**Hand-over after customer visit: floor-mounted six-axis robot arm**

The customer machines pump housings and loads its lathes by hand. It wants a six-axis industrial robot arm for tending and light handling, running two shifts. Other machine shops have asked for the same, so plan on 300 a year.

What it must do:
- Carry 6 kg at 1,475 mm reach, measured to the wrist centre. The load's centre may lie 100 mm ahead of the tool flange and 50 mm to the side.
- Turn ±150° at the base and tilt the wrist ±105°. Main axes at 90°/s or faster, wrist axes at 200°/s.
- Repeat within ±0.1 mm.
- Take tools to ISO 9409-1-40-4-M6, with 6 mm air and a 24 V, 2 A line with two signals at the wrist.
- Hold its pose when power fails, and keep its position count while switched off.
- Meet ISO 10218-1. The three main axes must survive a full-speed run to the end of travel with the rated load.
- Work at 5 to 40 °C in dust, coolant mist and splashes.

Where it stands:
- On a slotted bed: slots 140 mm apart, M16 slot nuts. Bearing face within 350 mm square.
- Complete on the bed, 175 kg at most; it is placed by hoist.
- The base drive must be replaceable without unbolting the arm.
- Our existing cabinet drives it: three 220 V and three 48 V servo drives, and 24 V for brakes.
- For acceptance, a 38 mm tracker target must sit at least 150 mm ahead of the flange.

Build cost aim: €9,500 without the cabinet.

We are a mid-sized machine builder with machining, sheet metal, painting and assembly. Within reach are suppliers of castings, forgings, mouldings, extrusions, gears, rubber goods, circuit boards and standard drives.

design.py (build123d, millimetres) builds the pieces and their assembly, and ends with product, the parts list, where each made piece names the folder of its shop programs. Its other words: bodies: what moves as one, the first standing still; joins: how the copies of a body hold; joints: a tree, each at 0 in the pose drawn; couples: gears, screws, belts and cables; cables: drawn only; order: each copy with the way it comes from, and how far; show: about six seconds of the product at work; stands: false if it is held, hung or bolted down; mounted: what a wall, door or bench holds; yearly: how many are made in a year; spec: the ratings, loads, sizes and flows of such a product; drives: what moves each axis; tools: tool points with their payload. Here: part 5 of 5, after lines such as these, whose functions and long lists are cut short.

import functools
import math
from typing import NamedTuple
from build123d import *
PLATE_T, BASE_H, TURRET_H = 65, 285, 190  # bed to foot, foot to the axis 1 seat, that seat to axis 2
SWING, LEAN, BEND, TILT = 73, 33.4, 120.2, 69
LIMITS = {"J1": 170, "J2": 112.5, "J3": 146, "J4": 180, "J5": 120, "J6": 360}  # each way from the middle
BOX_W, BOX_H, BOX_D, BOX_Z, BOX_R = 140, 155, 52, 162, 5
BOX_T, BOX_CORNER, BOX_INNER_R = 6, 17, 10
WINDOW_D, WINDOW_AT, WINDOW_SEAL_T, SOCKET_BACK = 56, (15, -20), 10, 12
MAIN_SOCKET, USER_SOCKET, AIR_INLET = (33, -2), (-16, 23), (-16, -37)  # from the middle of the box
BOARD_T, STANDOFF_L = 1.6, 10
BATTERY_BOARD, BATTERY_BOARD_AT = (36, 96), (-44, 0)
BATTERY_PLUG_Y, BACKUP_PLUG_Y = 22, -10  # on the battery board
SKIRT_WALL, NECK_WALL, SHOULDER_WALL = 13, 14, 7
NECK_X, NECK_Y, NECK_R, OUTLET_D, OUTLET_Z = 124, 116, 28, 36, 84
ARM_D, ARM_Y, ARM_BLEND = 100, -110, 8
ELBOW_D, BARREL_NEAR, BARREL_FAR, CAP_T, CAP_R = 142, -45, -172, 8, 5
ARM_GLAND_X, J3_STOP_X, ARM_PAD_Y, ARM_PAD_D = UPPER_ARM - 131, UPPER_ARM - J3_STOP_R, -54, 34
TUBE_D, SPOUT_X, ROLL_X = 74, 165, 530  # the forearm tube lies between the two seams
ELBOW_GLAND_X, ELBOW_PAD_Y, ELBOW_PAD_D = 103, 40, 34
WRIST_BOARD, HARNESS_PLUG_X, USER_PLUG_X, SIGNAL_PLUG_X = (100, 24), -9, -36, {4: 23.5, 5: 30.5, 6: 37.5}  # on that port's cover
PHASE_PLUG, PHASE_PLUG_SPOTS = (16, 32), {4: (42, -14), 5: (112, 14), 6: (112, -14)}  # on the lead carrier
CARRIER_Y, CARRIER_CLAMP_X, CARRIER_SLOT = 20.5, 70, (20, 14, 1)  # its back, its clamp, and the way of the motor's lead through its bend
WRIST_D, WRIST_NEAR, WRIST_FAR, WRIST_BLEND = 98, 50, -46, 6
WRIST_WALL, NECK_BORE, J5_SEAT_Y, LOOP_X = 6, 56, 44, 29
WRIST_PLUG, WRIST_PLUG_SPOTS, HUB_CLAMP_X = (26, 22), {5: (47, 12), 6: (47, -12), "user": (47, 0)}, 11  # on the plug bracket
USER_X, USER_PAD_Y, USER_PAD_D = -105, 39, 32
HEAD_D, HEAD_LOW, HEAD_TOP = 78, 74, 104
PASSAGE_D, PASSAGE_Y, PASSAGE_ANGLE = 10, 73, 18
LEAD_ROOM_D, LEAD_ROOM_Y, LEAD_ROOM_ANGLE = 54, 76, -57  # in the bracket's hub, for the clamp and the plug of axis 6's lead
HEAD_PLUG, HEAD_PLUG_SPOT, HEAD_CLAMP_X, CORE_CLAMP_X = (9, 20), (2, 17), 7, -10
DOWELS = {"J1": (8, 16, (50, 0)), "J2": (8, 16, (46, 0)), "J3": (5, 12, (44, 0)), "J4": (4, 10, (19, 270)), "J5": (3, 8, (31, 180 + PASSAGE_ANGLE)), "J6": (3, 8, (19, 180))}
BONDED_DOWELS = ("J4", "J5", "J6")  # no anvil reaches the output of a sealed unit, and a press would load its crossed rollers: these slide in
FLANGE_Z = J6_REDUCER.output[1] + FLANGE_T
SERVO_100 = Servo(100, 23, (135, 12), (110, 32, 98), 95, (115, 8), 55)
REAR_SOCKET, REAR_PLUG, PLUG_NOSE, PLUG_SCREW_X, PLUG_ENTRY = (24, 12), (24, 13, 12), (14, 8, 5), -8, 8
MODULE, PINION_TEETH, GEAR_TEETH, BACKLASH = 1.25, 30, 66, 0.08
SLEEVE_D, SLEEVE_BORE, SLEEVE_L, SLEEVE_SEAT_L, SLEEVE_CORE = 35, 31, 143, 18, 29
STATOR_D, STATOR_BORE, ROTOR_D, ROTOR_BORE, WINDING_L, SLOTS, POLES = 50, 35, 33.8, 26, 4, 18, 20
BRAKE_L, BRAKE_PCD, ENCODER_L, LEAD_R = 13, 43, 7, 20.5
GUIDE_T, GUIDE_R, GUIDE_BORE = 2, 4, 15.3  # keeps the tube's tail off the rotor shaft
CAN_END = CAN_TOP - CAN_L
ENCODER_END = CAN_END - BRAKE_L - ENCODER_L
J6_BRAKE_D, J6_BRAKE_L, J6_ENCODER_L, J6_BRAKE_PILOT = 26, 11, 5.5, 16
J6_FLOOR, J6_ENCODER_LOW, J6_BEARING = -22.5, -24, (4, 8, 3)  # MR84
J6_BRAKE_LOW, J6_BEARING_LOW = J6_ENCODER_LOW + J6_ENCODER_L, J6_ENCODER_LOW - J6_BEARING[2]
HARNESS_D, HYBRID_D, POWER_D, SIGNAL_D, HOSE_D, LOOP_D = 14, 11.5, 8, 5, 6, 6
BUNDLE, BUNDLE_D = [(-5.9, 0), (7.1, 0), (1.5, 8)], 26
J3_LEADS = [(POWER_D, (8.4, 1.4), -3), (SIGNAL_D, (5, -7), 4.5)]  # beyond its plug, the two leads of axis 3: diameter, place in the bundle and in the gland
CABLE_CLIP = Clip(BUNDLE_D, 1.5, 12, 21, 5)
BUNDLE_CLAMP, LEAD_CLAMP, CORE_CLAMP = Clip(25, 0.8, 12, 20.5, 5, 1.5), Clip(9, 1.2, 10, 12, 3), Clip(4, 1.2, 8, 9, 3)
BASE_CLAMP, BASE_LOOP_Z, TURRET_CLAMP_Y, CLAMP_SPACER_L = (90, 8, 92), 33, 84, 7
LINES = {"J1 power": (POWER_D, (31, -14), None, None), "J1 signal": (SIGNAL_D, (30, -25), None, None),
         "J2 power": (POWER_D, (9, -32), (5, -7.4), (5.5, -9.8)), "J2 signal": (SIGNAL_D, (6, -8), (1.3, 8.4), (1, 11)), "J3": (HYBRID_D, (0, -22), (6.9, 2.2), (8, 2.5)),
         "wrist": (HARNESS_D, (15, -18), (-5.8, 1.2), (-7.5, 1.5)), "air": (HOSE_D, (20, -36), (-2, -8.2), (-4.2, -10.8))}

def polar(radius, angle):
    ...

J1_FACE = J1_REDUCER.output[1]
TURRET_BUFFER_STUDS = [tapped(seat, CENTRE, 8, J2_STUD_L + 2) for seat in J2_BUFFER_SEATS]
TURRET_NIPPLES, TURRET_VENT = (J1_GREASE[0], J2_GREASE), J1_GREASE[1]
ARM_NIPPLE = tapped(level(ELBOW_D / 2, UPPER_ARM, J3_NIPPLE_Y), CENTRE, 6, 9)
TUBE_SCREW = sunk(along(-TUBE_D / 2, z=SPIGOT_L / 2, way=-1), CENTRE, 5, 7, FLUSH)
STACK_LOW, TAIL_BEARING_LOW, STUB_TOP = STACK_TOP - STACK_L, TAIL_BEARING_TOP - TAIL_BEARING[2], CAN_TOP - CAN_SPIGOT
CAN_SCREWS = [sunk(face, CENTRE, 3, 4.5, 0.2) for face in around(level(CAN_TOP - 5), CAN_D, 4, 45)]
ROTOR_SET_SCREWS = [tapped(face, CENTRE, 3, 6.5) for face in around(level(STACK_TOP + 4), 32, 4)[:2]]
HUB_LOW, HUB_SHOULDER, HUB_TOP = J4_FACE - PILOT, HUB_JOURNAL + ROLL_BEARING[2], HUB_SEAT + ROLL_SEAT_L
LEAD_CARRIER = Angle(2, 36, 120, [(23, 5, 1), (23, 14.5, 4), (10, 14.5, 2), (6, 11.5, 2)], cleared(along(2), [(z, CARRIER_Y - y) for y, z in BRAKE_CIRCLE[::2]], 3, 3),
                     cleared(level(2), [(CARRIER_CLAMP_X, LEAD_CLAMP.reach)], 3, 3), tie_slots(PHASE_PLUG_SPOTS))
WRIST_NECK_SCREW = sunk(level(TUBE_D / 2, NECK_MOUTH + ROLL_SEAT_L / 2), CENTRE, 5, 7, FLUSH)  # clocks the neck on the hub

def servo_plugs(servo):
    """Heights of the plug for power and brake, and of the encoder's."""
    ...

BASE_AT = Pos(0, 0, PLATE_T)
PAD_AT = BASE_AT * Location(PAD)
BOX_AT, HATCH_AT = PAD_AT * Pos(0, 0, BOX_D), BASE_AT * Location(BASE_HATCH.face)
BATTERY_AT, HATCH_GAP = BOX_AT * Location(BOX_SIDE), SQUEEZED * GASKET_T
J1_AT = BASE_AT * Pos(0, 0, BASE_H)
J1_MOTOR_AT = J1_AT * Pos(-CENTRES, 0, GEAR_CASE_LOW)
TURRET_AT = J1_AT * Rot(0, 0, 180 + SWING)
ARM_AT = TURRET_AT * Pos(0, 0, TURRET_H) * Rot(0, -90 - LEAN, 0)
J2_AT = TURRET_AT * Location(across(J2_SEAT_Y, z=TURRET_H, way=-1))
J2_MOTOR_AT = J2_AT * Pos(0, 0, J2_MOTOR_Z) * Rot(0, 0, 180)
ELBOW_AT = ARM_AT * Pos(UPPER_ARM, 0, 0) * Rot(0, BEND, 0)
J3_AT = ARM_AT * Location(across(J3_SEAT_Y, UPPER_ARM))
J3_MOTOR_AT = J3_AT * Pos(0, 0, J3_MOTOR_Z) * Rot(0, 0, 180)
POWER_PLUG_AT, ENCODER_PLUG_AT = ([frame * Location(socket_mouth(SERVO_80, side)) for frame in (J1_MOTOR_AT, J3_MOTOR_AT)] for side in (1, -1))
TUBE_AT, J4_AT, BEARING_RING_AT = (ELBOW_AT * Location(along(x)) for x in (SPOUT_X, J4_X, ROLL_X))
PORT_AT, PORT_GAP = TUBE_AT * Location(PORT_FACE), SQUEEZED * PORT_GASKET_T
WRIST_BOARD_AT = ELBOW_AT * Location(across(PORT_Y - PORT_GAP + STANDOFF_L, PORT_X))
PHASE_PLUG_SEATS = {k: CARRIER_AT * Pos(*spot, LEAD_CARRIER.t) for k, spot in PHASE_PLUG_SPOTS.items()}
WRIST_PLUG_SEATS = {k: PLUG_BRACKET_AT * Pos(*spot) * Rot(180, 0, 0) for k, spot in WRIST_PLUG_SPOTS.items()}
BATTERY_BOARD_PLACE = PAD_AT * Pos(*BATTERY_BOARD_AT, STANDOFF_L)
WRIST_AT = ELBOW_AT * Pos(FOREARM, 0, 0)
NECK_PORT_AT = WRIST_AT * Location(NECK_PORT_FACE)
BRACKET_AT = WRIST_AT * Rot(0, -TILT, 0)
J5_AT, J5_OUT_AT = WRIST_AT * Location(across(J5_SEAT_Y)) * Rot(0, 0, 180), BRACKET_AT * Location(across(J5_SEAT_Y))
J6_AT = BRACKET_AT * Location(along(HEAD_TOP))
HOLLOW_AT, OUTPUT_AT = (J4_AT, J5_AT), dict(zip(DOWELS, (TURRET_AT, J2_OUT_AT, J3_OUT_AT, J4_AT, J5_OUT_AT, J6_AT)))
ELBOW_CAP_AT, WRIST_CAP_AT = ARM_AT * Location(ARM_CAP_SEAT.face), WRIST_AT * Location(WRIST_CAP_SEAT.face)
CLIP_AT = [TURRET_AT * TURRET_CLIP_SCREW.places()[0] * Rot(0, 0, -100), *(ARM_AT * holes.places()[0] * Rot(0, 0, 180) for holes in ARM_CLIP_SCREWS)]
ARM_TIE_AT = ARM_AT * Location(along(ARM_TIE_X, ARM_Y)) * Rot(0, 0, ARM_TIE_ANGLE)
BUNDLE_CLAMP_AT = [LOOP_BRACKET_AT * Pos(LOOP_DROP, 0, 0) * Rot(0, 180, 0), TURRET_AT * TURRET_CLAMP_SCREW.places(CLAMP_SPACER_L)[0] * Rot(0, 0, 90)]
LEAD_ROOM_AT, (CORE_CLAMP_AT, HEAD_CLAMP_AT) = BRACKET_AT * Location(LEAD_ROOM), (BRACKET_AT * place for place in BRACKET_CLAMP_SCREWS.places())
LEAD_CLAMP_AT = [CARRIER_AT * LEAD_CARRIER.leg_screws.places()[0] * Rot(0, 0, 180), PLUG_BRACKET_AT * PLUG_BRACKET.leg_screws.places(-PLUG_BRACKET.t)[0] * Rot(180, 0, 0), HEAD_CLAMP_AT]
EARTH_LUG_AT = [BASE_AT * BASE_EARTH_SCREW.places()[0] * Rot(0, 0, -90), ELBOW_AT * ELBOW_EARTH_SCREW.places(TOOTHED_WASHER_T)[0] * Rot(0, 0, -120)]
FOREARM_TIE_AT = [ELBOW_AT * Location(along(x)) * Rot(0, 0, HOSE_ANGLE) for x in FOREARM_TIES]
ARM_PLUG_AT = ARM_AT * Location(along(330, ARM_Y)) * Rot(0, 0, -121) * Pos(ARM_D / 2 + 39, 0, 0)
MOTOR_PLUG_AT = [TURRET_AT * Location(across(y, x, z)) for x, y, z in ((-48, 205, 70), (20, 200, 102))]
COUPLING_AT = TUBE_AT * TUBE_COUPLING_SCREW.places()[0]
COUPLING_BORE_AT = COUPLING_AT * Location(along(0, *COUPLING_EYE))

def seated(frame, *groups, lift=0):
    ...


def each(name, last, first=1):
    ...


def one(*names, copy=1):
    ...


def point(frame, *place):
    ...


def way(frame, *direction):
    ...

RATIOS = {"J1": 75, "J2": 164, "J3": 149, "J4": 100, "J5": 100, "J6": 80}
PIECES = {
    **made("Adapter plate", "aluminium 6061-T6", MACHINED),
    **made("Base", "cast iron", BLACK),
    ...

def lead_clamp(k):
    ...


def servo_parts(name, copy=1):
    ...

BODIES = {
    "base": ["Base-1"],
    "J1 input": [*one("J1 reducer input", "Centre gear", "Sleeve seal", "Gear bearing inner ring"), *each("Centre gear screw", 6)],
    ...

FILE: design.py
# Lip seals and bearings are drawn at their nominal sizes: a seal's rubber rim is 0.3 over its bore, and bearings' shafts are k5.
# A bearing goes on its shaft warm, but for the small one of axis 6, and its outer ring floats: the reducer's own bearings locate that shaft.
JOINS = [
    *([dowel_pin, "Adapter plate-1", "press"] for dowel_pin in each("Foot dowel", 2)), ["Flange dowel-1", "Fixture disc-1", "press"],
    *([f"{axis} dowel-1", f"{axis} reducer output-1", "glue"] if axis in BONDED_DOWELS else [f"{axis} dowel-1", f"{axis} reducer carrier-1", "press"] for axis in DOWELS),
    ["Crash pin-1", "Base-1", "press"], ["J1 buffer-1", "Crash pin-1", "press"], ["Stop pin-1", "Turret-1", "press"],
    ["Buffer pin-1", "Upper arm-1", "press"], ["Buffer-1", "Buffer pin-1", "press"], ["Window seal-1", "Base-1", "press"],
    ["Box gasket-1", "Connector box-1", "glue"], ["Centre gear seal-1", "Gear case-1", "press"], ["Sleeve seal-1", "Centre gear-1", "press"],
    ["Gear bearing inner ring-1", "Centre gear-1", "press"], ["J1 input seal-1", "Gear case-1", "press"], ["Cable sleeve-1", "Turret-1", "glue"],
    ["J2 input seal-1", "Turret-1", "press"], ["J3 input seal-1", "Elbow adapter-1", "press"], ["Outlet bush-1", "Turret-1", "press"], ["Core plug-1", "Upper arm-1", "glue"],
    ["Forearm tube-1", "Elbow housing-1", "press"], ["Wrist housing-1", "Roll hub-1", "clamp"],
    *([f"{piece}-{k}", f"{seat}-{k}", how] for k in (1, 2) for piece, seat, how in (
        ("Wrist motor stator", "Motor can", "glue"), ("Wrist motor rotor", "Rotor shaft", "glue"),
        ("Wrist encoder ring", "Rotor shaft", "glue"), ("Tail bearing inner ring", "Rotor shaft", "press"))),
    ["Cable tube-1", "J4 reducer output-1", "glue"], ["Cable tube-2", "J5 reducer output-1", "glue"],
    ["J6 motor stator-1", "Wrist bracket-1", "glue"], ["J6 motor rotor-1", "Rotor cup-1", "glue"],
    ["J6 encoder ring-1", "J6 wave generator-1", "glue"], ["J6 bearing inner ring-1", "J6 wave generator-1", "glue"],
    ["Arm tie-1", "Upper arm-1", "tie"], *([tie, "Forearm tube-1", "tie"] for tie in each("Forearm tie", 2)),
    ["Bearing ring-1", "Forearm tube-1", "press"], ["Roll bearing inner ring-1", "Roll hub-1", "press"], ["Lead clamp-3", "Head plug-1", "clamp"],
    *([f"{plug} tie-{k}", held, "tie"] for plug, sheet in (("Phase plug", "Lead carrier-1"), ("Wrist plug", "Plug bracket-1")) for k in (1, 2, 3) for held in (f"{plug}-{k}", sheet)),
]

AXES = {"J1": ("base", "turret", J1_AT, 1, SWING), "J2": ("turret", "upper arm", J2_AT, -1, -LEAN), "J3": ("upper arm", "forearm", J3_AT, 1, BEND),
        "J4": ("forearm", "wrist", J4_AT, 1, 0), "J5": ("wrist", "bracket", J5_AT, 1, -TILT), "J6": ("bracket", "flange", J6_AT, 1, 0)}


def hinge(name, on, moves, frame, sense=1, **more):
    return {"name": name, "type": "hinge", "on": on, "moves": moves, "at": point(frame), "axis": way(frame, 0, 0, sense), **more}


# The ranges are the controller's. The buffers meet axis 1 at 170.7, axis 2 at 114 and axis 3 at 147.6 degrees; the wrist's axes have no hard stops,
# and on axis 5 the fixture's disc would meet the wrist's neck at 124 degrees, the bare bracket at 128
JOINTS = [
    *(hinge(name, on, moves, frame, sense, range=[round(-LIMITS[name] - pose, 1), round(LIMITS[name] - pose, 1)]) for name, (on, moves, frame, sense, pose) in AXES.items()),
    hinge("J1 input", "base", "J1 input", J1_AT), hinge("J1 rotor", "base", "J1 rotor", J1_MOTOR_AT),
    *(hinge(f"{name} rotor", on, f"{name} rotor", frame, sense) for name, (on, _, frame, sense, _) in AXES.items() if name != "J1"),
]

COUPLES = [
    {"follows": "J1 input", "drive": "J1", "ratio": -RATIOS["J1"], "between": one("J1 reducer input", "J1 reducer carrier"), "unit": True},
    {"follows": "J1 rotor", "drive": "J1 input", "ratio": -GEAR_TEETH / PINION_TEETH, "between": one("Pinion", "Centre gear")},
    *({"follows": f"{name} rotor", "drive": name, "ratio": RATIOS[name], "between": one(f"{name} reducer input", f"{name} reducer carrier"), "unit": True} for name in ("J2", "J3")),
    *({"follows": f"{name} rotor", "drive": name, "ratio": -RATIOS[name], "between": one(f"{name} wave generator", f"{name} reducer output"), "unit": True} for name in ("J4", "J5", "J6")),
]

# Torques are the motor's through the gearing, or the reducer's rating where that is less
DRIVES = [{"joint": joint, "by": one(f"{motor} stator", f"{motor} rotor", copy=copy), "rated": rated, "peak": peak, "speed": speed, "brake": True}
          for joint, motor, copy, rated, peak, speed in (("J1", "Servo 750", 1, 315, 940, 110), ("J2", "Servo 1500", 1, 412, 1029, 110), ("J3", "Servo 750", 2, 245, 612, 120),
                                                         ("J4", "Wrist motor", 1, 24, 54, 225), ("J5", "Wrist motor", 2, 29, 82, 225), ("J6", "J6 motor", 1, 5.4, 19, 360))]


# ---- Order of assembly. The parts of a bought unit go in together here; in the shop a frameless rotor is first bonded to its carrier
# and its stator into its housing, an input gear is first screwed to its motor, and the cables are drawn in link by link
# A lead goes through its tubes and glands with its crimped contacts bare, and they are latched into their plug afterwards
def put(copies, frame, direction=(0, 0, 1), travel=40):
    return {"put": [copies] if isinstance(copies, str) else copies, "from": way(frame, *direction), "travel": travel}


def radial(name, first, frame, groups, travel=25):
    return [put(f"{name}-{first + k}", place, travel=travel) for k, place in enumerate(seated(frame, *groups))]


def group(name, first, *steps):
    return {"group": name, "steps": [{"put": [first] if isinstance(first, str) else first}, *steps]}


def on_cable(copy, how):
    return {"put": [copy], "in_place": how}


UP, DOWN = (0, 0, 1), (0, 0, -1)


def hollow_drive(k, under_screws=(), last=()):
    """The drive of axis 4 (k = 1) or axis 5 (k = 2), built on the bench."""
    frame, axis = HOLLOW_AT[k - 1], f"J{k + 3}"
    return group(f"{axis} drive", one(f"{axis} reducer case", f"{axis} reducer output", f"{axis} wave generator"), put(f"{axis} dowel-1", frame),
                 put(f"Rotor shaft-{k}", frame, DOWN), *radial("Rotor set screw", 2 * k - 1, frame, ROTOR_SET_SCREWS),
                 put(one("Wrist motor rotor", "Wrist motor stator", copy=k), frame, DOWN, 60),
                 put(one("Tail bearing outer ring", "Tail bearing inner ring", copy=k), frame, DOWN), put(f"Motor can-{k}", frame, DOWN, 70),
                 *radial("Can screw", 4 * k - 3, frame, CAN_SCREWS), put(one("Wrist brake body", "Wrist brake disc", copy=k), frame, DOWN),
                 put(one("Wrist encoder reader", "Wrist encoder ring", copy=k), frame, DOWN), put(f"Tube guide-{k}", frame, DOWN), *under_screws,
                 put(each("Brake screw", 3 * k, 3 * k - 2), frame, DOWN), put(f"Cable tube-{k}", frame, UP, 110), *last)


def dress(k, plug):
    """One end of the leads through axis 4 is clamped, and its plugs are tied down."""
    frame = LEAD_CLAMP_AT[k - 1]
    return [*(put(copy, frame) for copy in lead_clamp(k)), put(f"Lead clamp nut-{k}", frame, DOWN, 15), put(each(plug, 3), frame),
            *(on_cable(tie, "tied") for tie in each(f"{plug} tie", 3))]


ORDER = [
    group("J1 motor", servo_parts("Servo 750"), *(put(copy, J1_AT, UP, 50) for copy in one("Servo 750 O ring", "Pinion", "Pinion washer", "Sealing ring", "Pinion screw")),
          put(one("Motor plug", "Encoder plug"), J1_AT, DOWN), put(each("Plug screw", 2), J1_AT, DOWN)),
    group("gear case", "Gear case-1", put("Centre gear seal-1", J1_AT), put(one("J1 input seal") + ["Vent plug-2"], J1_AT, DOWN)),
    group("gear", "Centre gear-1", put("Sleeve seal-1", J1_AT)),
    group("J1 gear", one("J1 reducer case", "J1 reducer carrier", "J1 reducer input"), put("J1 dowel-1", J1_AT), put("@gear", J1_AT, DOWN),
          put(each("Centre gear screw", 6), J1_AT, DOWN), put(one("Gear bearing outer ring", "Gear bearing inner ring"), J1_AT, DOWN)),
    group("turret", "Turret-1", put("Stop pin-1", J1_AT, DOWN, 25), put("Sleeve liner-1", J1_AT, DOWN, 60), put("Cable sleeve-1", J1_AT, DOWN, 150),
          *radial("J2 buffer", 1, TURRET_AT, TURRET_BUFFER_STUDS, 15)),
    group("arm", "Upper arm-1", put("Arm gland-1", J3_AT), put("Buffer pin-1", J3_AT, UP, 50), put("Buffer-1", J3_AT), *radial("Grease nipple", 3, ARM_AT, [ARM_NIPPLE])),
    # The pedestal is built in a turning stand. Its gear case slides over the bearing first, and then the pinion finds its mesh while the turret is rocked
    group("pedestal", "Base-1", put("Crash pin-1", PAD_AT), put("J1 buffer-1", PAD_AT), put("J1 case O ring-1", J1_AT), put("@J1 gear", J1_AT, UP, 90),
          put(each("J1 case screw", 8), J1_AT), put(one("Output O ring", "J1 outer O ring"), J1_AT), put("@turret", J1_AT, UP, 140),
          put(each("J1 output screw", 9), J1_AT, DOWN, 340), put("Gear case O ring-1", J1_AT, DOWN, 260), put("@gear case", J1_AT, DOWN, 270),
          put(each("Gear case screw", 7), J1_AT, DOWN, 270), put("@J1 motor", J1_AT, DOWN, 260), put(each("Servo 750 screw", 4), J1_AT, DOWN, 220),
          put("Loop bracket-1", J1_AT, DOWN, 210), put(each("Loop bracket screw", 2), J1_AT, DOWN, 220),
          *(put(copy, BUNDLE_CLAMP_AT[0], UP, 25) for copy in one("Bundle clamp", "Bundle clamp screw")), put("Bundle clamp nut-1", BUNDLE_CLAMP_AT[0], DOWN, 20)),
    {"put": ["Adapter plate-1"]}, put(each("Foot dowel", 2), BASE_AT), put("@pedestal", BASE_AT), put(each("Foot washer", 4), BASE_AT), put(each("Foot bolt", 4), BASE_AT, UP, 50),
    put("Hatch gasket-1", HATCH_AT), put("Hatch cover-1", HATCH_AT), put(each("Hatch screw", 6), HATCH_AT),
    # Connector box
    put([*each("Standoff", 4), *one("Window seal", "Earth lug")], PAD_AT), put("Battery board-1", PAD_AT),
    put([*each("Board screw", 4), "Earth screw-1"], PAD_AT),
    group("box", "Connector box-1", put(one("Main socket", "Air inlet", "User socket"), PAD_AT), put("User socket cap-1", PAD_AT), put(each("Main socket screw", 4), PAD_AT),
          put(one("User socket nut", "Air inlet nut", "Box gasket"), PAD_AT, DOWN, 60), put("Battery box-1", BATTERY_AT), put(each("Battery screw", 2), BATTERY_AT)),
    put("@box", PAD_AT, UP, 60), put(each("Box screw", 4), PAD_AT, UP, 70),
    put("Battery-1", BATTERY_AT), put("Battery lid-1", BATTERY_AT), put(each("Battery screw", 4, 3), BATTERY_AT),
    # Shoulder. The dowels of axes 2 and 3 are pressed on the bench, with the anvil under the carrier
    group("J2 gear", one("J2 reducer case", "J2 reducer carrier", "J2 reducer input"), put("J2 dowel-1", J2_AT)),
    *radial("Grease nipple", 1, TURRET_AT, TURRET_NIPPLES, 12), *radial("Vent plug", 1, TURRET_AT, [TURRET_VENT], 12), put("Outlet bush-1", J2_AT, DOWN),
    put("Cable clip-1", J1_AT, UP, 10), put("Clip screw-1", J1_AT, UP, 15),
    put("Clamp spacer-1", BUNDLE_CLAMP_AT[1]), put("Bundle clamp-2", J2_AT, DOWN, 80), put("Bundle clamp screw-2", BUNDLE_CLAMP_AT[1]),
    put(one("J2 input seal", "J2 case O ring"), J2_AT, UP, 80), put("@J2 gear", J2_AT, UP, 100),
    put(each("J2 case screw", 16), J2_AT), put("Servo 1500 O ring-1", J2_AT, DOWN, 110), put(servo_parts("Servo 1500"), J2_AT, DOWN, 170),
    put(each("Servo 1500 screw", 4), J2_AT, DOWN, 260), put("Sealing ring-2", J2_AT), put("J2 input screw-1", J2_AT, UP, 70), put("Output O ring-2", J2_AT),
    put("@arm", J2_AT, UP, 100), put([*each("J2 output screw", 12), "Vent plug-3"], J2_AT, UP, 50), put(one("Shoulder cover", "Core plug"), J2_AT), put(each("Cover screw", 4), J2_AT),
    # Elbow
    group("J3 gear", one("J3 reducer case", "J3 reducer carrier", "J3 reducer input"), put("J3 dowel-1", J3_AT)),
    group("J3 drive", "Elbow adapter-1", put(one("J3 input seal", "J3 case O ring"), J3_AT), put(["Servo 750 O ring-2", "Grease way O ring-1"], J3_AT, DOWN),
          put(servo_parts("Servo 750", 2), J3_AT, DOWN, 60), put(each("Servo 750 screw", 8, 5), J3_AT, DOWN, 150),
          put("@J3 gear", J3_AT), put("Sealing ring-3", J3_AT), put("J3 input screw-1", J3_AT, UP, 60)),
    group("elbow cap", "Elbow cap-1", put("Elbow cap O ring-1", ELBOW_CAP_AT, DOWN)),
    # The drive goes in with its grease way at the barrel's zero notch, and is plugged up from the open back
    put("@J3 drive", J3_AT, UP, 150), put(each("J3 case screw", 16), J3_AT, UP, 100), put(one("Motor plug", "Encoder plug", copy=2), ELBOW_CAP_AT),
    put(each("Plug screw", 4, 3), ELBOW_CAP_AT), put("@elbow cap", ELBOW_CAP_AT), put(each("Cover screw", 8, 5), ELBOW_CAP_AT),
    # Forearm
    group("forearm", "Elbow housing-1", *(put(copy, J4_AT) for copy in ("Toothed washer-1", "Earth lug-2", "Forearm earth screw-1")),
          put("Forearm tube-1", J4_AT, UP, 70), *radial("Tube screw", 1, TUBE_AT, [TUBE_SCREW])),
    put("Output O ring-3", J3_AT), put("@forearm", J3_AT, UP, 90), put([*each("J3 output screw", 16), "Elbow gland-1", "Vent plug-4"], J3_AT),
    hollow_drive(1, [put("Lead carrier-1", J4_AT, DOWN)], dress(1, "Phase plug")), put("@J4 drive", J4_AT, UP, 300), put(each("J4 case screw", 12), J4_AT, UP, 100),
    group("roll hub", "Roll hub-1", put(one("Roll bearing outer ring", "Roll bearing inner ring"), J4_AT, DOWN, 80)),
    put("Bearing ring-1", J4_AT), put("@roll hub", J4_AT, UP, 80), put(each("J4 output screw", 8), J4_AT, UP, 120),
    put("Plug bracket-1", J4_AT), put(each("Plug bracket screw", 2), J4_AT, UP, 70), *dress(2, "Wrist plug"),
    # The wrist is built on the bench and clamped on the hub; then its three plugs are pushed on to their fixed halves through the neck's port
    group("J6 gear", one("J6 reducer case", "J6 reducer output", "J6 wave generator"), put("J6 dowel-1", J6_AT), put("Rotor cup-1", J6_AT, DOWN),
          put(each("Rotor cup screw", 3), J6_AT, DOWN), put(one("J6 brake body", "J6 brake disc"), J6_AT, DOWN), put(one("J6 encoder reader", "J6 encoder ring"), J6_AT, DOWN),
          put(one("J6 bearing outer ring", "J6 bearing inner ring"), J6_AT, DOWN)),
    group("head plug", "Lead clamp-3", put("Head plug-1", LEAD_ROOM_AT, (1, 0, 0))),
    group("bracket", "Wrist bracket-1", put(one("J6 motor stator", "J6 motor rotor"), J6_AT), put("@J6 gear", J6_AT), put(each("J6 case screw", 8), J6_AT),
          put(each("J6 brake screw", 3), J6_AT, DOWN), put("Tool flange-1", J6_AT), put(each("Flange screw", 8), J6_AT),
          put("@head plug", LEAD_ROOM_AT), *(put(copy, LEAD_ROOM_AT) for copy in (*lead_clamp(3)[1:], "Core clamp-1", *lead_clamp(4)[1:]))),
    group("cap", "Wrist cap-1", put(each("Loop gland", 2), WRIST_CAP_AT), put("Wrist cap O ring-1", WRIST_CAP_AT, DOWN)), hollow_drive(2),
    group("wrist", "Wrist housing-1", put("User socket-2", J5_AT), put("User socket cap-2", J5_AT), put("@J5 drive", J5_AT, UP, 100), put(each("J5 case screw", 12), J5_AT),
          put("@bracket", J5_AT, UP, 110), put(each("J5 output screw", 12), J5_AT), put("@cap", WRIST_CAP_AT), put(each("Wrist cap screw", 4), WRIST_CAP_AT)),
    put("@wrist", J4_AT, UP, 100), *radial("Neck screw", 1, WRIST_AT, [WRIST_NECK_SCREW]), put(each("Clamp screw", 2), WRIST_AT),
    put("Neck gasket-1", NECK_PORT_AT), put("Neck cover-1", NECK_PORT_AT), put(each("Port screw", 10, 7), NECK_PORT_AT),
    # The harness's phases are pushed on through the forearm's port; the board is plugged up outside it, and goes in with its cover
    group("port", "Port cover-1", put([*each("Cover standoff", 3), "Port gasket-1"], PORT_AT, DOWN), put(each("Standoff screw", 3), PORT_AT),
          put("Wrist board-1", PORT_AT, DOWN), put(each("Standoff screw", 6, 4), PORT_AT, DOWN)),
    put("@port", PORT_AT), put(each("Port screw", 6), PORT_AT),
    # Fixture and harness
    group("disc", "Fixture disc-1", put("Flange dowel-1", J6_AT, DOWN)),
    put("@disc", J6_AT), put([*each("Fixture screw", 4), "Rod stud-1"], J6_AT), put("Fixture rod-1", J6_AT), put(one("Target nest", "Target ball"), J6_AT),
    *(put(f"Cable clip-{k + 1}", CLIP_AT[k]) for k in (1, 2)), *(put(f"Clip screw-{k + 1}", CLIP_AT[k]) for k in (1, 2)),
    *(on_cable(tie, "tied") for tie in ["Arm tie-1", *each("Forearm tie", 2)]),
    put("Line plug-1", ARM_PLUG_AT, (1, 0, 0)), put(each("Line plug", 3, 2), J2_AT, DOWN, 90), put("Hose coupling-1", COUPLING_AT), put("Hose screw-1", COUPLING_AT),
]


# ---- Cables. A way is a list of (body, corner); each corner is rounded as widely as its two legs allow
def corners(body, frame, *places):
    return [(body, (frame * Pos(place)).position) for place in places]


def cable(d, *ways, finish="black rubber"):
    bodies, spots = zip(*(corner for part in ways for corner in part))
    legs = [(b - a).normalized() for a, b in zip(spots, spots[1:])]
    bends = [0, *(math.tan(math.radians(a.get_angle(b)) / 2) + 0.001 for a, b in zip(legs, legs[1:])), 0]
    radii = [(b - a).length / (first + second + 0.001) for a, b, first, second in zip(spots, spots[1:], bends, bends[1:])]
    stations = [(bodies[0], spots[0], legs[0])]
    for k in range(1, len(spots) - 1):
        reach = bends[k] * min(radii[k - 1], radii[k])
        stations += [(bodies[k], spots[k] - legs[k - 1] * reach, legs[k - 1]), (bodies[k], spots[k] + legs[k] * reach, legs[k])]
    stations.append((bodies[-1], spots[-1], legs[-1]))
    kept = [station for station, after in zip(stations, stations[1:]) if (station[1] - after[1]).length > 2] + stations[-1:]
    return {"d": d, "finish": finish, "through": [[body, [round(v, 2) for v in spot], [round(v, 4) for v in heading]] for body, spot, heading in kept]}


def beside(middle, offset):
    """The way of one cable in a bundle."""
    spots, side, result = [spot for _, spot in middle], Vector(0, 0, 1), []
    for k, (body, spot) in enumerate(middle):
        heading = (spots[min(k + 1, len(spots) - 1)] - spots[max(k - 1, 0)]).normalized()
        side = (side - heading * side.dot(heading)).normalized()
        result.append((body, spot + side * offset[1] + heading.cross(side) * offset[0]))
    return result


def straight(x, half, lead=20):
    """Along z through a fitting of twice that length."""
    return [(x, 0, z) for z in (-half - lead, -half, half, half + lead)]


def in_hood(strand, line, aside=0):
    """A line's cores without their sheath, from the main socket's back to the window's seal. Their loop lets the hood come off by 100 mm."""
    (x, y), lane, tier = LINES[line][1], CORES_D * (strand // 3), CORES_D * (strand % 3)
    z, back, pin = 3 * CORES_D + tier, 38 + lane, 2.4 * tier - 12
    return corners("base", PAD_AT, (back, pin, PIN_Z), (back, pin, z), (back, 55 + lane, z), (-6 - lane, 55 + lane, z), (x + aside, y, z), (x + aside, y, 0))


def through_window(line, *depths):
    return corners("base", PAD_AT, *((*LINES[line][1], -depth) for depth in (0, WINDOW_SEAL_T, *depths)))


def up_the_turret(line):
    """On from the window and down through the base's clamp, up again in a loop that shares the twist, through the sleeve of axis 1, and out of the turret's neck to its clamp."""
    d, (_, z), (u, v), (aside, below) = LINES[line]
    rise, out, half = (TURRET_AT * Pos(u, v, 0)).position, OUTLET_Z - below, BUNDLE_CLAMP.width / 2
    down, low = (BASE_CLAMP[0] - rise.X, BASE_CLAMP[1] + rise.Y), BASE_LOOP_Z + rise.X
    return [*through_window(line), *corners("base", BASE_AT, *((*down, height) for height in (BOX_Z + z, BASE_CLAMP[2], low)), (rise.X, rise.Y, low), (rise.X, rise.Y, BASE_H - SLEEVE_L)),
            *corners("turret", TURRET_AT, (u, v, min(J1_FACE + 10, out - 3.02 * d)), (u, v, out), *((aside, NECK_Y / 2 + y, out) for y in (4 - NECK_WALL, 4)),
                     *((u, TURRET_CLAMP_Y + end, OUTLET_Z - v) for end in (-half, half)))]


def to_servo(body, frame, servo, plug, reach=30):
    z, y = servo_plugs(servo)[plug], servo.frame / 2 + 12 - 2 * plug
    return corners(body, frame, (0, y + reach, z), (0, y, z))


def to_rear_plug(body, frame, reach):
    return corners(body, frame, *((REAR_PLUG[0] / 2 + x, 0, REAR_PLUG[2] / 2) for x in (reach, 0, -PLUG_ENTRY)))


def in_forearm(*places):
    return corners("forearm", ELBOW_AT, *places)


def in_wrist(*places):
    return corners("wrist", WRIST_AT, *places)


def from_harness(y, z, reach):
    return in_forearm(*((HARNESS_END + x, HARNESS_Y + y, z) for x in (0, reach)))


def from_board(x, height, aside=0):
    return corners("forearm", WRIST_BOARD_AT, (x, aside, BOARD_T), (x, aside, BOARD_T + height))


def from_phase_plug(axis, reach):
    """Out of its free half, or out of its fixed half if the reach is negative."""
    end = math.copysign(PHASE_PLUG[1] / 2, reach)
    return corners("forearm", PHASE_PLUG_SEATS[axis], *((x, 0, PHASE_PLUG[0] / 2) for x in (end, end + reach)))


def from_wrist_plug(name, height, reach):
    """Likewise, at a height over the plug bracket."""
    end = math.copysign(WRIST_PLUG[1] / 2, reach)
    return corners("wrist", WRIST_PLUG_SEATS[name], *((x, 0, height) for x in (end, end + reach)))


def through_roll(lead, before, after):
    """From clamp to clamp through the tube of axis 4."""
    d, angle = ROLL_LEADS[lead]
    (y, z), half = polar((ROLL_BUNDLE_D - d) / 2, angle), LEAD_CLAMP.width / 2
    first, raised, last = ENCODER_END - GUIDE_T - CARRIER_CLAMP_X, CARRIER_Y - LEAD_CARRIER.t - LEAD_CLAMP.height + y, HUB_TOP + HUB_CLAMP_X
    return [*corners("forearm", J4_AT, *((raised, z, first + x) for x in (-half - before, -half, half, 4 * half)), (y, z, ENCODER_END - 4 * half), (y, z, ENCODER_END - half)),
            *corners("wrist", J4_AT, *((y, z, last + x) for x in (-half, half, half + after)))]


def through_tilt(core):
    """From the second gland up the tube of axis 5 to the clamp in the bracket's hub, and round to the plug."""
    (a, b), (x, y), end = polar(CORE_CLAMP.bore / 3, 90 * core), HEAD_PLUG_SPOT, CORE_CLAMP_X - CORE_CLAMP.width / 2
    height, far = CORE_CLAMP.height - a, end - y / 2 + b
    return corners("bracket", LEAD_ROOM_AT, (a, b, LEAD_ROOM_Y - LOOP_END), (a, b, height), (end + CORE_CLAMP.width, b, height), (end, b, height), (far, b, height),
                   (far, y - b, LEAD_CLAMP.height - a), (x - HEAD_PLUG[1] / 2, y - b, LEAD_CLAMP.height - a))


def into_the_head(rise):
    """From that plug through the passage and up the cheek."""
    (x, y), height = HEAD_PLUG_SPOT, LEAD_CLAMP.height - rise
    return [*corners("bracket", LEAD_ROOM_AT, (x + HEAD_PLUG[1] / 2, y, height), (20, y, height)), *corners("bracket", BRACKET_AT, (49.5, PASSAGE_Y + rise, -16))]


def in_clip(body, frame, before, after):
    half = math.copysign(CABLE_CLIP.width / 2, before)
    return corners(body, frame, *((x, CABLE_CLIP.reach, CABLE_CLIP.height) for x in (before, half, -half, after)))


def into_the_arm(lead):
    """From the plug on the upper arm along the bundle, and in a loop through the gland."""
    d, offset, aside = J3_LEADS[lead]
    x = ARM_GLAND_X + aside
    return [*corners("upper arm", ARM_PLUG_AT, *PLUG_OUT), *beside(SHOULDER_WAY + ARM_WAY, offset)[len(SHOULDER_WAY):-1],
            *corners("upper arm", ARM_AT, (640 + aside, -58, -56), (622 + aside, -2, -50), (x, -2, 0), (x, ARM_PAD_Y + 24, 0), (x, ARM_PAD_Y - 9, 0), (x, ARM_Y - 8, 0))]


SHOULDER_WAY = [*corners("turret", TURRET_AT, (0, 135, 84), (85, 172, 52), (150, 105, 45), (130, 50, 73)), *in_clip("turret", CLIP_AT[0], -30, 30),
                *corners("turret", TURRET_AT, (60, -70, 80), (10, -97, 88), (5, -214, 88), (62, -210, 180)), *corners("upper arm", ARM_AT, (75, -196, -60)),
                *in_clip("upper arm", CLIP_AT[1], 45, -45)]
ARM_WAY = [*in_clip("upper arm", CLIP_AT[2], 45, -35), *corners("upper arm", ARM_AT, (540, -106, -72)),
           *corners("upper arm", ARM_TIE_AT, *(((ARM_D + BUNDLE_D) / 2, 0.4 * z, z) for z in (-30, 0, 44)))]
ELBOW_LOOP = corners("upper arm", ARM_AT, (612, 44, 36), (666, 94, 74))
OUTSIDE = [beside(SHOULDER_WAY + ARM_WAY + ELBOW_LOOP, offset) for offset in BUNDLE]
PLUG_IN, PLUG_OUT = [(0, 0, -44), (0, 0, -24)], [(0, 0, 24), (0, 0, 44)]
HOSE_R, PIN_Z, CORES_D = (TUBE_D + HOSE_D) / 2 + 0.2, BOX_D - SOCKET_BACK, 5
HARNESS_END, HARNESS_Y = SPOUT_X + 15, -10
# The leads through axis 4: diameter, and angle in their bundle
ROLL_LEADS, ROLL_BUNDLE_D = {"user": (4, 180), "signal 5": (3, 252), "phases 5": (4, 323), "phases 6": (3.5, 44), "signal 6": (3, 108)}, 9.6
STRANDS = [("J1 power", 0), ("J1 signal", 0), ("wrist", 4), ("J2 signal", 0), ("wrist", 0), ("wrist", -4), ("J3", -3), ("J3", 3), ("J2 power", 0)]
LOOP_END, ON_FLOOR = WRIST_FAR - CAP_T, HEAD_TOP + J6_FLOOR + 1.3

# The cabinet is left out: its cable ends at the main socket. Supply rails, all from the cabinet:
#   220 V three-phase servo drives: axis 1 and axis 3 at 4.8 A (14 A peak), axis 2 at 8.5 A (25 A peak), on the socket's 16 A contacts, two a phase for axis 2;
#     axes 1 and 2 each by an 8 mm motor cable and a 5 mm encoder cable, axis 3 by an 11.5 mm hybrid cable with its cores screened apart, and by two such leads from its plug on the upper arm;
#   48 V servo drives: axes 4 and 5 at 5 A (15 A peak) on 16 A contacts, axis 6 at 3 A (9 A peak) on 10 A contacts, by 0.75 mm2 cores of the 14 mm harness
#     to a 30 A plug each in the forearm, and for axes 5 and 6 on to 20 A contacts in the wrist's neck. No phase crosses the wrist board;
#   24 V, 3 A: six brakes, each from its drive's brake output, in the motor's cable or with the encoder's cores;
#   24 V, 2 A and two signals from user socket to user socket, on 10 A contacts in the main socket and 5 A contacts and 1.2 mm tracks on the wrist board;
#   5 V, 0.2 A from each drive to its own encoder, on a core of its own, with the RS-485 pair and the 3.6 V that the battery board holds on it while the power is off;
#   protective earth from the main socket to the lug on the base, by a core of each servo's cable to its frame, and so to the turret and the upper arm,
#   and by a core of the harness to a lug with a toothed washer on the elbow spigot's bare end, which the forearm tube grips. The socket's own earth contact takes the box. Each rail is fused in the cabinet.
# The lines through axis 1 are torsion cables for 360 degrees a metre each way, and take 340 over the 0.5 m between their clamps.
# The thin leads through axis 4 are torsion leads for 720 degrees a metre, and take 640 over the 0.28 m between theirs. Plugs that look alike are coded.
# The battery is changed under its own lid, with the hood shut and the drives' 5 V on.
# Stop buttons, gate and enabling switch are on the cabinet's two-channel safety relay: it opens the drives' contactors and the 24 V of the brakes.
CABLES = [
    # Connector box; the earth lead is the longest
    cable(3, corners("base", PAD_AT, (26, -62, 2.5), (56, -62, 2.5), (56, 50, 2.5), (56, 50, 29), (44, -38, 29), (44, -38, PIN_Z)), finish="green rubber"),
    *(cable(2, corners("base", PAD_AT, *((x, way, BOX_D / 2) for x in (BOX_W / 2 + 2, BOX_W / 2 - BOX_T + 1, 57 + way)), (57 + way, -52 - way, 35), (BATTERY_BOARD_AT[0] + way, -52 - way, 35)),
            corners("base", BATTERY_BOARD_PLACE, (way, BATTERY_PLUG_Y + way, 25), (0, BATTERY_PLUG_Y + way, BOARD_T)), finish=finish)
      for way, finish in ((-1.25, "red rubber"), (1.25, "black rubber"))),
    cable(4, corners("base", BATTERY_BOARD_PLACE, (0, BACKUP_PLUG_Y, BOARD_T), (0, BACKUP_PLUG_Y, 20)), corners("base", PAD_AT, (-30, 66, 30), (24, 66, 30), (24, 4, 27), (24, 4, PIN_Z))),
    cable(4, corners("base", PAD_AT, (*USER_SOCKET, PIN_Z), (*USER_SOCKET, 28), (28, 30, 28), (28, 30, PIN_Z))),
    *(cable(CORES_D, in_hood(k, *strand)) for k, strand in enumerate(STRANDS)),
    # Axes 1 to 3
    cable(POWER_D, through_window("J1 power", 125), to_rear_plug("base", POWER_PLUG_AT[0], 50)),
    cable(SIGNAL_D, through_window("J1 signal", 112), to_rear_plug("base", ENCODER_PLUG_AT[0], 85)),
    cable(POWER_D, up_the_turret("J2 power"), corners("turret", TURRET_AT, (5, 94, 91.4)), corners("turret", MOTOR_PLUG_AT[1], *PLUG_IN)),
    cable(POWER_D, corners("turret", MOTOR_PLUG_AT[1], PLUG_OUT[0], (0, 0, 52)), corners("turret", TURRET_AT, (-36, 252, 110), (-36, 150, 100)), to_servo("turret", J2_MOTOR_AT, SERVO_100, 0, 26)),
    cable(SIGNAL_D, up_the_turret("J2 signal"), corners("turret", TURRET_AT, (1.3, 101, 75.6), (-19, 126, 60)), corners("turret", MOTOR_PLUG_AT[0], *PLUG_IN)),
    cable(SIGNAL_D, corners("turret", MOTOR_PLUG_AT[0], *PLUG_OUT), corners("turret", TURRET_AT, (-6, 249, 80)), to_servo("turret", J2_MOTOR_AT, SERVO_100, 1, 40)),
    cable(HYBRID_D, up_the_turret("J3"), OUTSIDE[1][:len(SHOULDER_WAY)], corners("upper arm", ARM_PLUG_AT, *PLUG_IN)),

    cable(POWER_D, into_the_arm(0), corners("upper arm", J3_MOTOR_AT, (62, 2, -103), (48, 25, -120)), to_rear_plug("upper arm", POWER_PLUG_AT[1], 11)),
    cable(SIGNAL_D, into_the_arm(1), corners("upper arm", J3_MOTOR_AT, (62, -8, -92), (46, -25, -120)), to_rear_plug("upper arm", ENCODER_PLUG_AT[1], 11)),
    # Wrist harness and air; the hose ends at the wrist, for a tool to take up
    cable(HARNESS_D, up_the_turret("wrist"), OUTSIDE[0],
          corners("forearm", ELBOW_AT, (22, 103, -14), *((ELBOW_GLAND_X, y, 0) for y in (112, ELBOW_PAD_Y + 24, ELBOW_PAD_Y - 8, HARNESS_Y)), (HARNESS_END, HARNESS_Y, 0))),
    cable(HOSE_D, corners("base", PAD_AT, (*AIR_INLET, PIN_Z - 2), (*AIR_INLET, 19), (8, -67, 19), (58, -67, 41), (59, -36, 19), (*LINES["air"][1], 19)), up_the_turret("air")[1:], OUTSIDE[2],
          corners("forearm", ELBOW_AT, (25, 110, 42), (95, 70, 36)), corners("forearm", FOREARM_TIE_AT[0], *straight(HOSE_R, 5)),
          corners("forearm", COUPLING_BORE_AT, *PLUG_IN)),
    cable(HOSE_D, corners("forearm", COUPLING_BORE_AT, *PLUG_OUT), corners("forearm", FOREARM_TIE_AT[1], (HOSE_R, 0, -110), (HOSE_R, 0, 8))),
    # The harness parts in the forearm: earth to its lug, phases to their plugs, all else to the board
    cable(3, from_harness(-2, -5, 3), in_forearm((213, -5, -16), (228, 4, -16)), corners("forearm", EARTH_LUG_AT[1], (0, 16, 2.5), (0, 9, 2.5)), finish="green rubber"),
    cable(4, from_harness(2.5, 5, 13), in_forearm((222, -7, 15), (240, 5, 20), (273, 9, 23)), from_phase_plug(4, 11)[::-1]),
    cable(4, from_harness(3, -4, 18), in_forearm((218, 8, -13)), from_phase_plug(5, 9)[::-1]),
    cable(4, from_harness(5, 1, 14), in_forearm((222, 10, 5)), from_phase_plug(6, 8)[::-1]),
    cable(8, from_harness(-2, 1, 35), in_forearm((256, 9, -3)), from_board(HARNESS_PLUG_X, 26)[::-1]),
    # Axis 4: motor, brake and encoder keep to the tube's wall, clear of the leads that twist
    cable(4, from_phase_plug(4, -7), corners("forearm", J4_AT, (LEAD_R, 0, -90), (LEAD_R, 0, STACK_LOW - WINDING_L + 0.4))),
    cable(2.5, from_board(SIGNAL_PLUG_X[4], 9, 3), in_forearm((335, -6, -20), (340, 10, -14), (350, 17, -5)), corners("forearm", J4_AT, (24.2, -1.7, -92), (24.2, -1.7, CAN_END - BRAKE_L / 2))),
    cable(3, from_board(SIGNAL_PLUG_X[4], 10), in_forearm((290, 17, 38)), corners("forearm", J4_AT, (-10, 17, -83), (-10, 17, ENCODER_END))),
    # Axes 5 and 6 and the user's line, to the fixed halves of their plugs in the neck
    cable(4, from_phase_plug(5, -1), through_roll("phases 5", 11, 6), from_wrist_plug(5, 5, -6)[::-1]),
    cable(3.5, from_phase_plug(6, -6), through_roll("phases 6", 8, 5), from_wrist_plug(6, 5, -5)[::-1]),
    cable(3, from_board(SIGNAL_PLUG_X[5], 13), in_forearm((310, -5, -20), (277, -1, -19)), through_roll("signal 5", 14, 1), from_wrist_plug(5, 14, -5)[::-1]),
    cable(3, from_board(SIGNAL_PLUG_X[6], 13), in_forearm((320, -12, 18), (276, -2, 18)), through_roll("signal 6", 11, 1), from_wrist_plug(6, 14, -5)[::-1]),
    cable(4, from_board(USER_PLUG_X, 8), in_forearm((245, -5, 11), (243, 20, 2)), through_roll("user", 10, 6), from_wrist_plug("user", 13, -7)[::-1]),
    # From the free halves, with slack to draw them into the port: to the user socket, and to motor, brake and encoder of axis 5
    cable(4, from_wrist_plug("user", 13, 25), in_wrist((-47, 18, 7), (USER_X, 13, 0), (USER_X, USER_PAD_Y - SOCKET_BACK, 0))),
    cable(4, from_wrist_plug(5, 5, 5), in_wrist((-20, 33, -33), (-49, -29, -6), (-LEAD_R, -29, 0), (-LEAD_R, J5_SEAT_Y + STACK_LOW - WINDING_L + 0.4, 0))),
    cable(2.5, from_wrist_plug(5, 21, 10), in_wrist((-50, 18, -8), (-36, 10, 0), (-38, -22, -11), (-23.7, -22, -8))),
    cable(3, from_wrist_plug(5, 14, 10), in_wrist((-45, 7, -23), (-16, 4, -28), (-37, -34.5, -20), (-21.4, -34.5, -13))),
    # Axis 6: one sheathed lead round the can of axis 5, out by one gland and in by the other. Its loop pays out when the bracket is lifted
    cable(LOOP_D, from_wrist_plug(6, 10, 20), in_wrist((-24, 0, 31), (12, -3, 39), (37, -14, 14), (LOOP_X, -34, 0), (LOOP_X, -74, 0), (40, -105, 0), (LOOP_X - 40, -105, 0), (0, -74, 0), (0, LOOP_END, 0))),
    # Beyond the second gland its cores lie loose to take the twist. From plug to plug, with the cap and its glands, this lead is one spare part
    *(cable(d, through_tilt(core)) for core, d in enumerate((2, 1.5, 1.5, 1.5))),
    # The head's own leads lie still, in sleeving, and keep to its floor, 3 mm and more below the rotor
    cable(3.5, into_the_head(2.5), corners("bracket", BRACKET_AT, (88, 83, -3), (86, STATOR_D / 2 - 1.7, -2))),
    cable(2.5, into_the_head(-0.5), corners("bracket", BRACKET_AT, (92, 68, 4), (87, 44, 4), (ON_FLOOR, 28, 4.5), (ON_FLOOR, J6_BRAKE_D / 2 - 1, 4.5))),
    cable(1.2, corners("bracket", BRACKET_AT, (ON_FLOOR, 30, 3), (ON_FLOOR - 0.7, 20, 0), (ON_FLOOR - 0.7, 10.5, 0), (HEAD_TOP + J6_BRAKE_LOW + 0.2, 10.5, 0))),
]

product = {
    "name": "Six-axis industrial robot arm",
    "yearly": 300,
    "pieces": PIECES,
    "bodies": BODIES,
    "joins": JOINS,
    "joints": JOINTS,
    "couples": COUPLES,
    "drives": DRIVES,
    "tools": [{"on": "Tool flange-1", "at": point(J6_AT, 0, 0, FLANGE_Z), "payload_kg": 6}],
    "cables": CABLES,
    "order": ORDER,
    "show": [
        {"move": {"J1": -60, "J2": 55, "J3": -25, "J5": 130}, "seconds": 1.6},
        {"move": {"J2": 80, "J3": -35, "J5": 114, "J6": 180}, "seconds": 0.9},
        {"move": {"J1": -130, "J2": 45, "J3": -60, "J4": 120, "J5": 20, "J6": -180}, "seconds": 1.6},
        {"move": {"J1": -60, "J2": 20, "J3": -20, "J4": -70, "J5": 90, "J6": 90}, "seconds": 1.2},
        {"move": {"J1": 0, "J2": 0, "J3": 0, "J4": 0, "J5": 0, "J6": 0}, "seconds": 1.2},
    ],
    "stands": False,
    "mounted": ["Adapter plate-1"],
    "spec": {"grams": 155000, "mates": [["Tool flange-1", "PCD 40"]]},
}
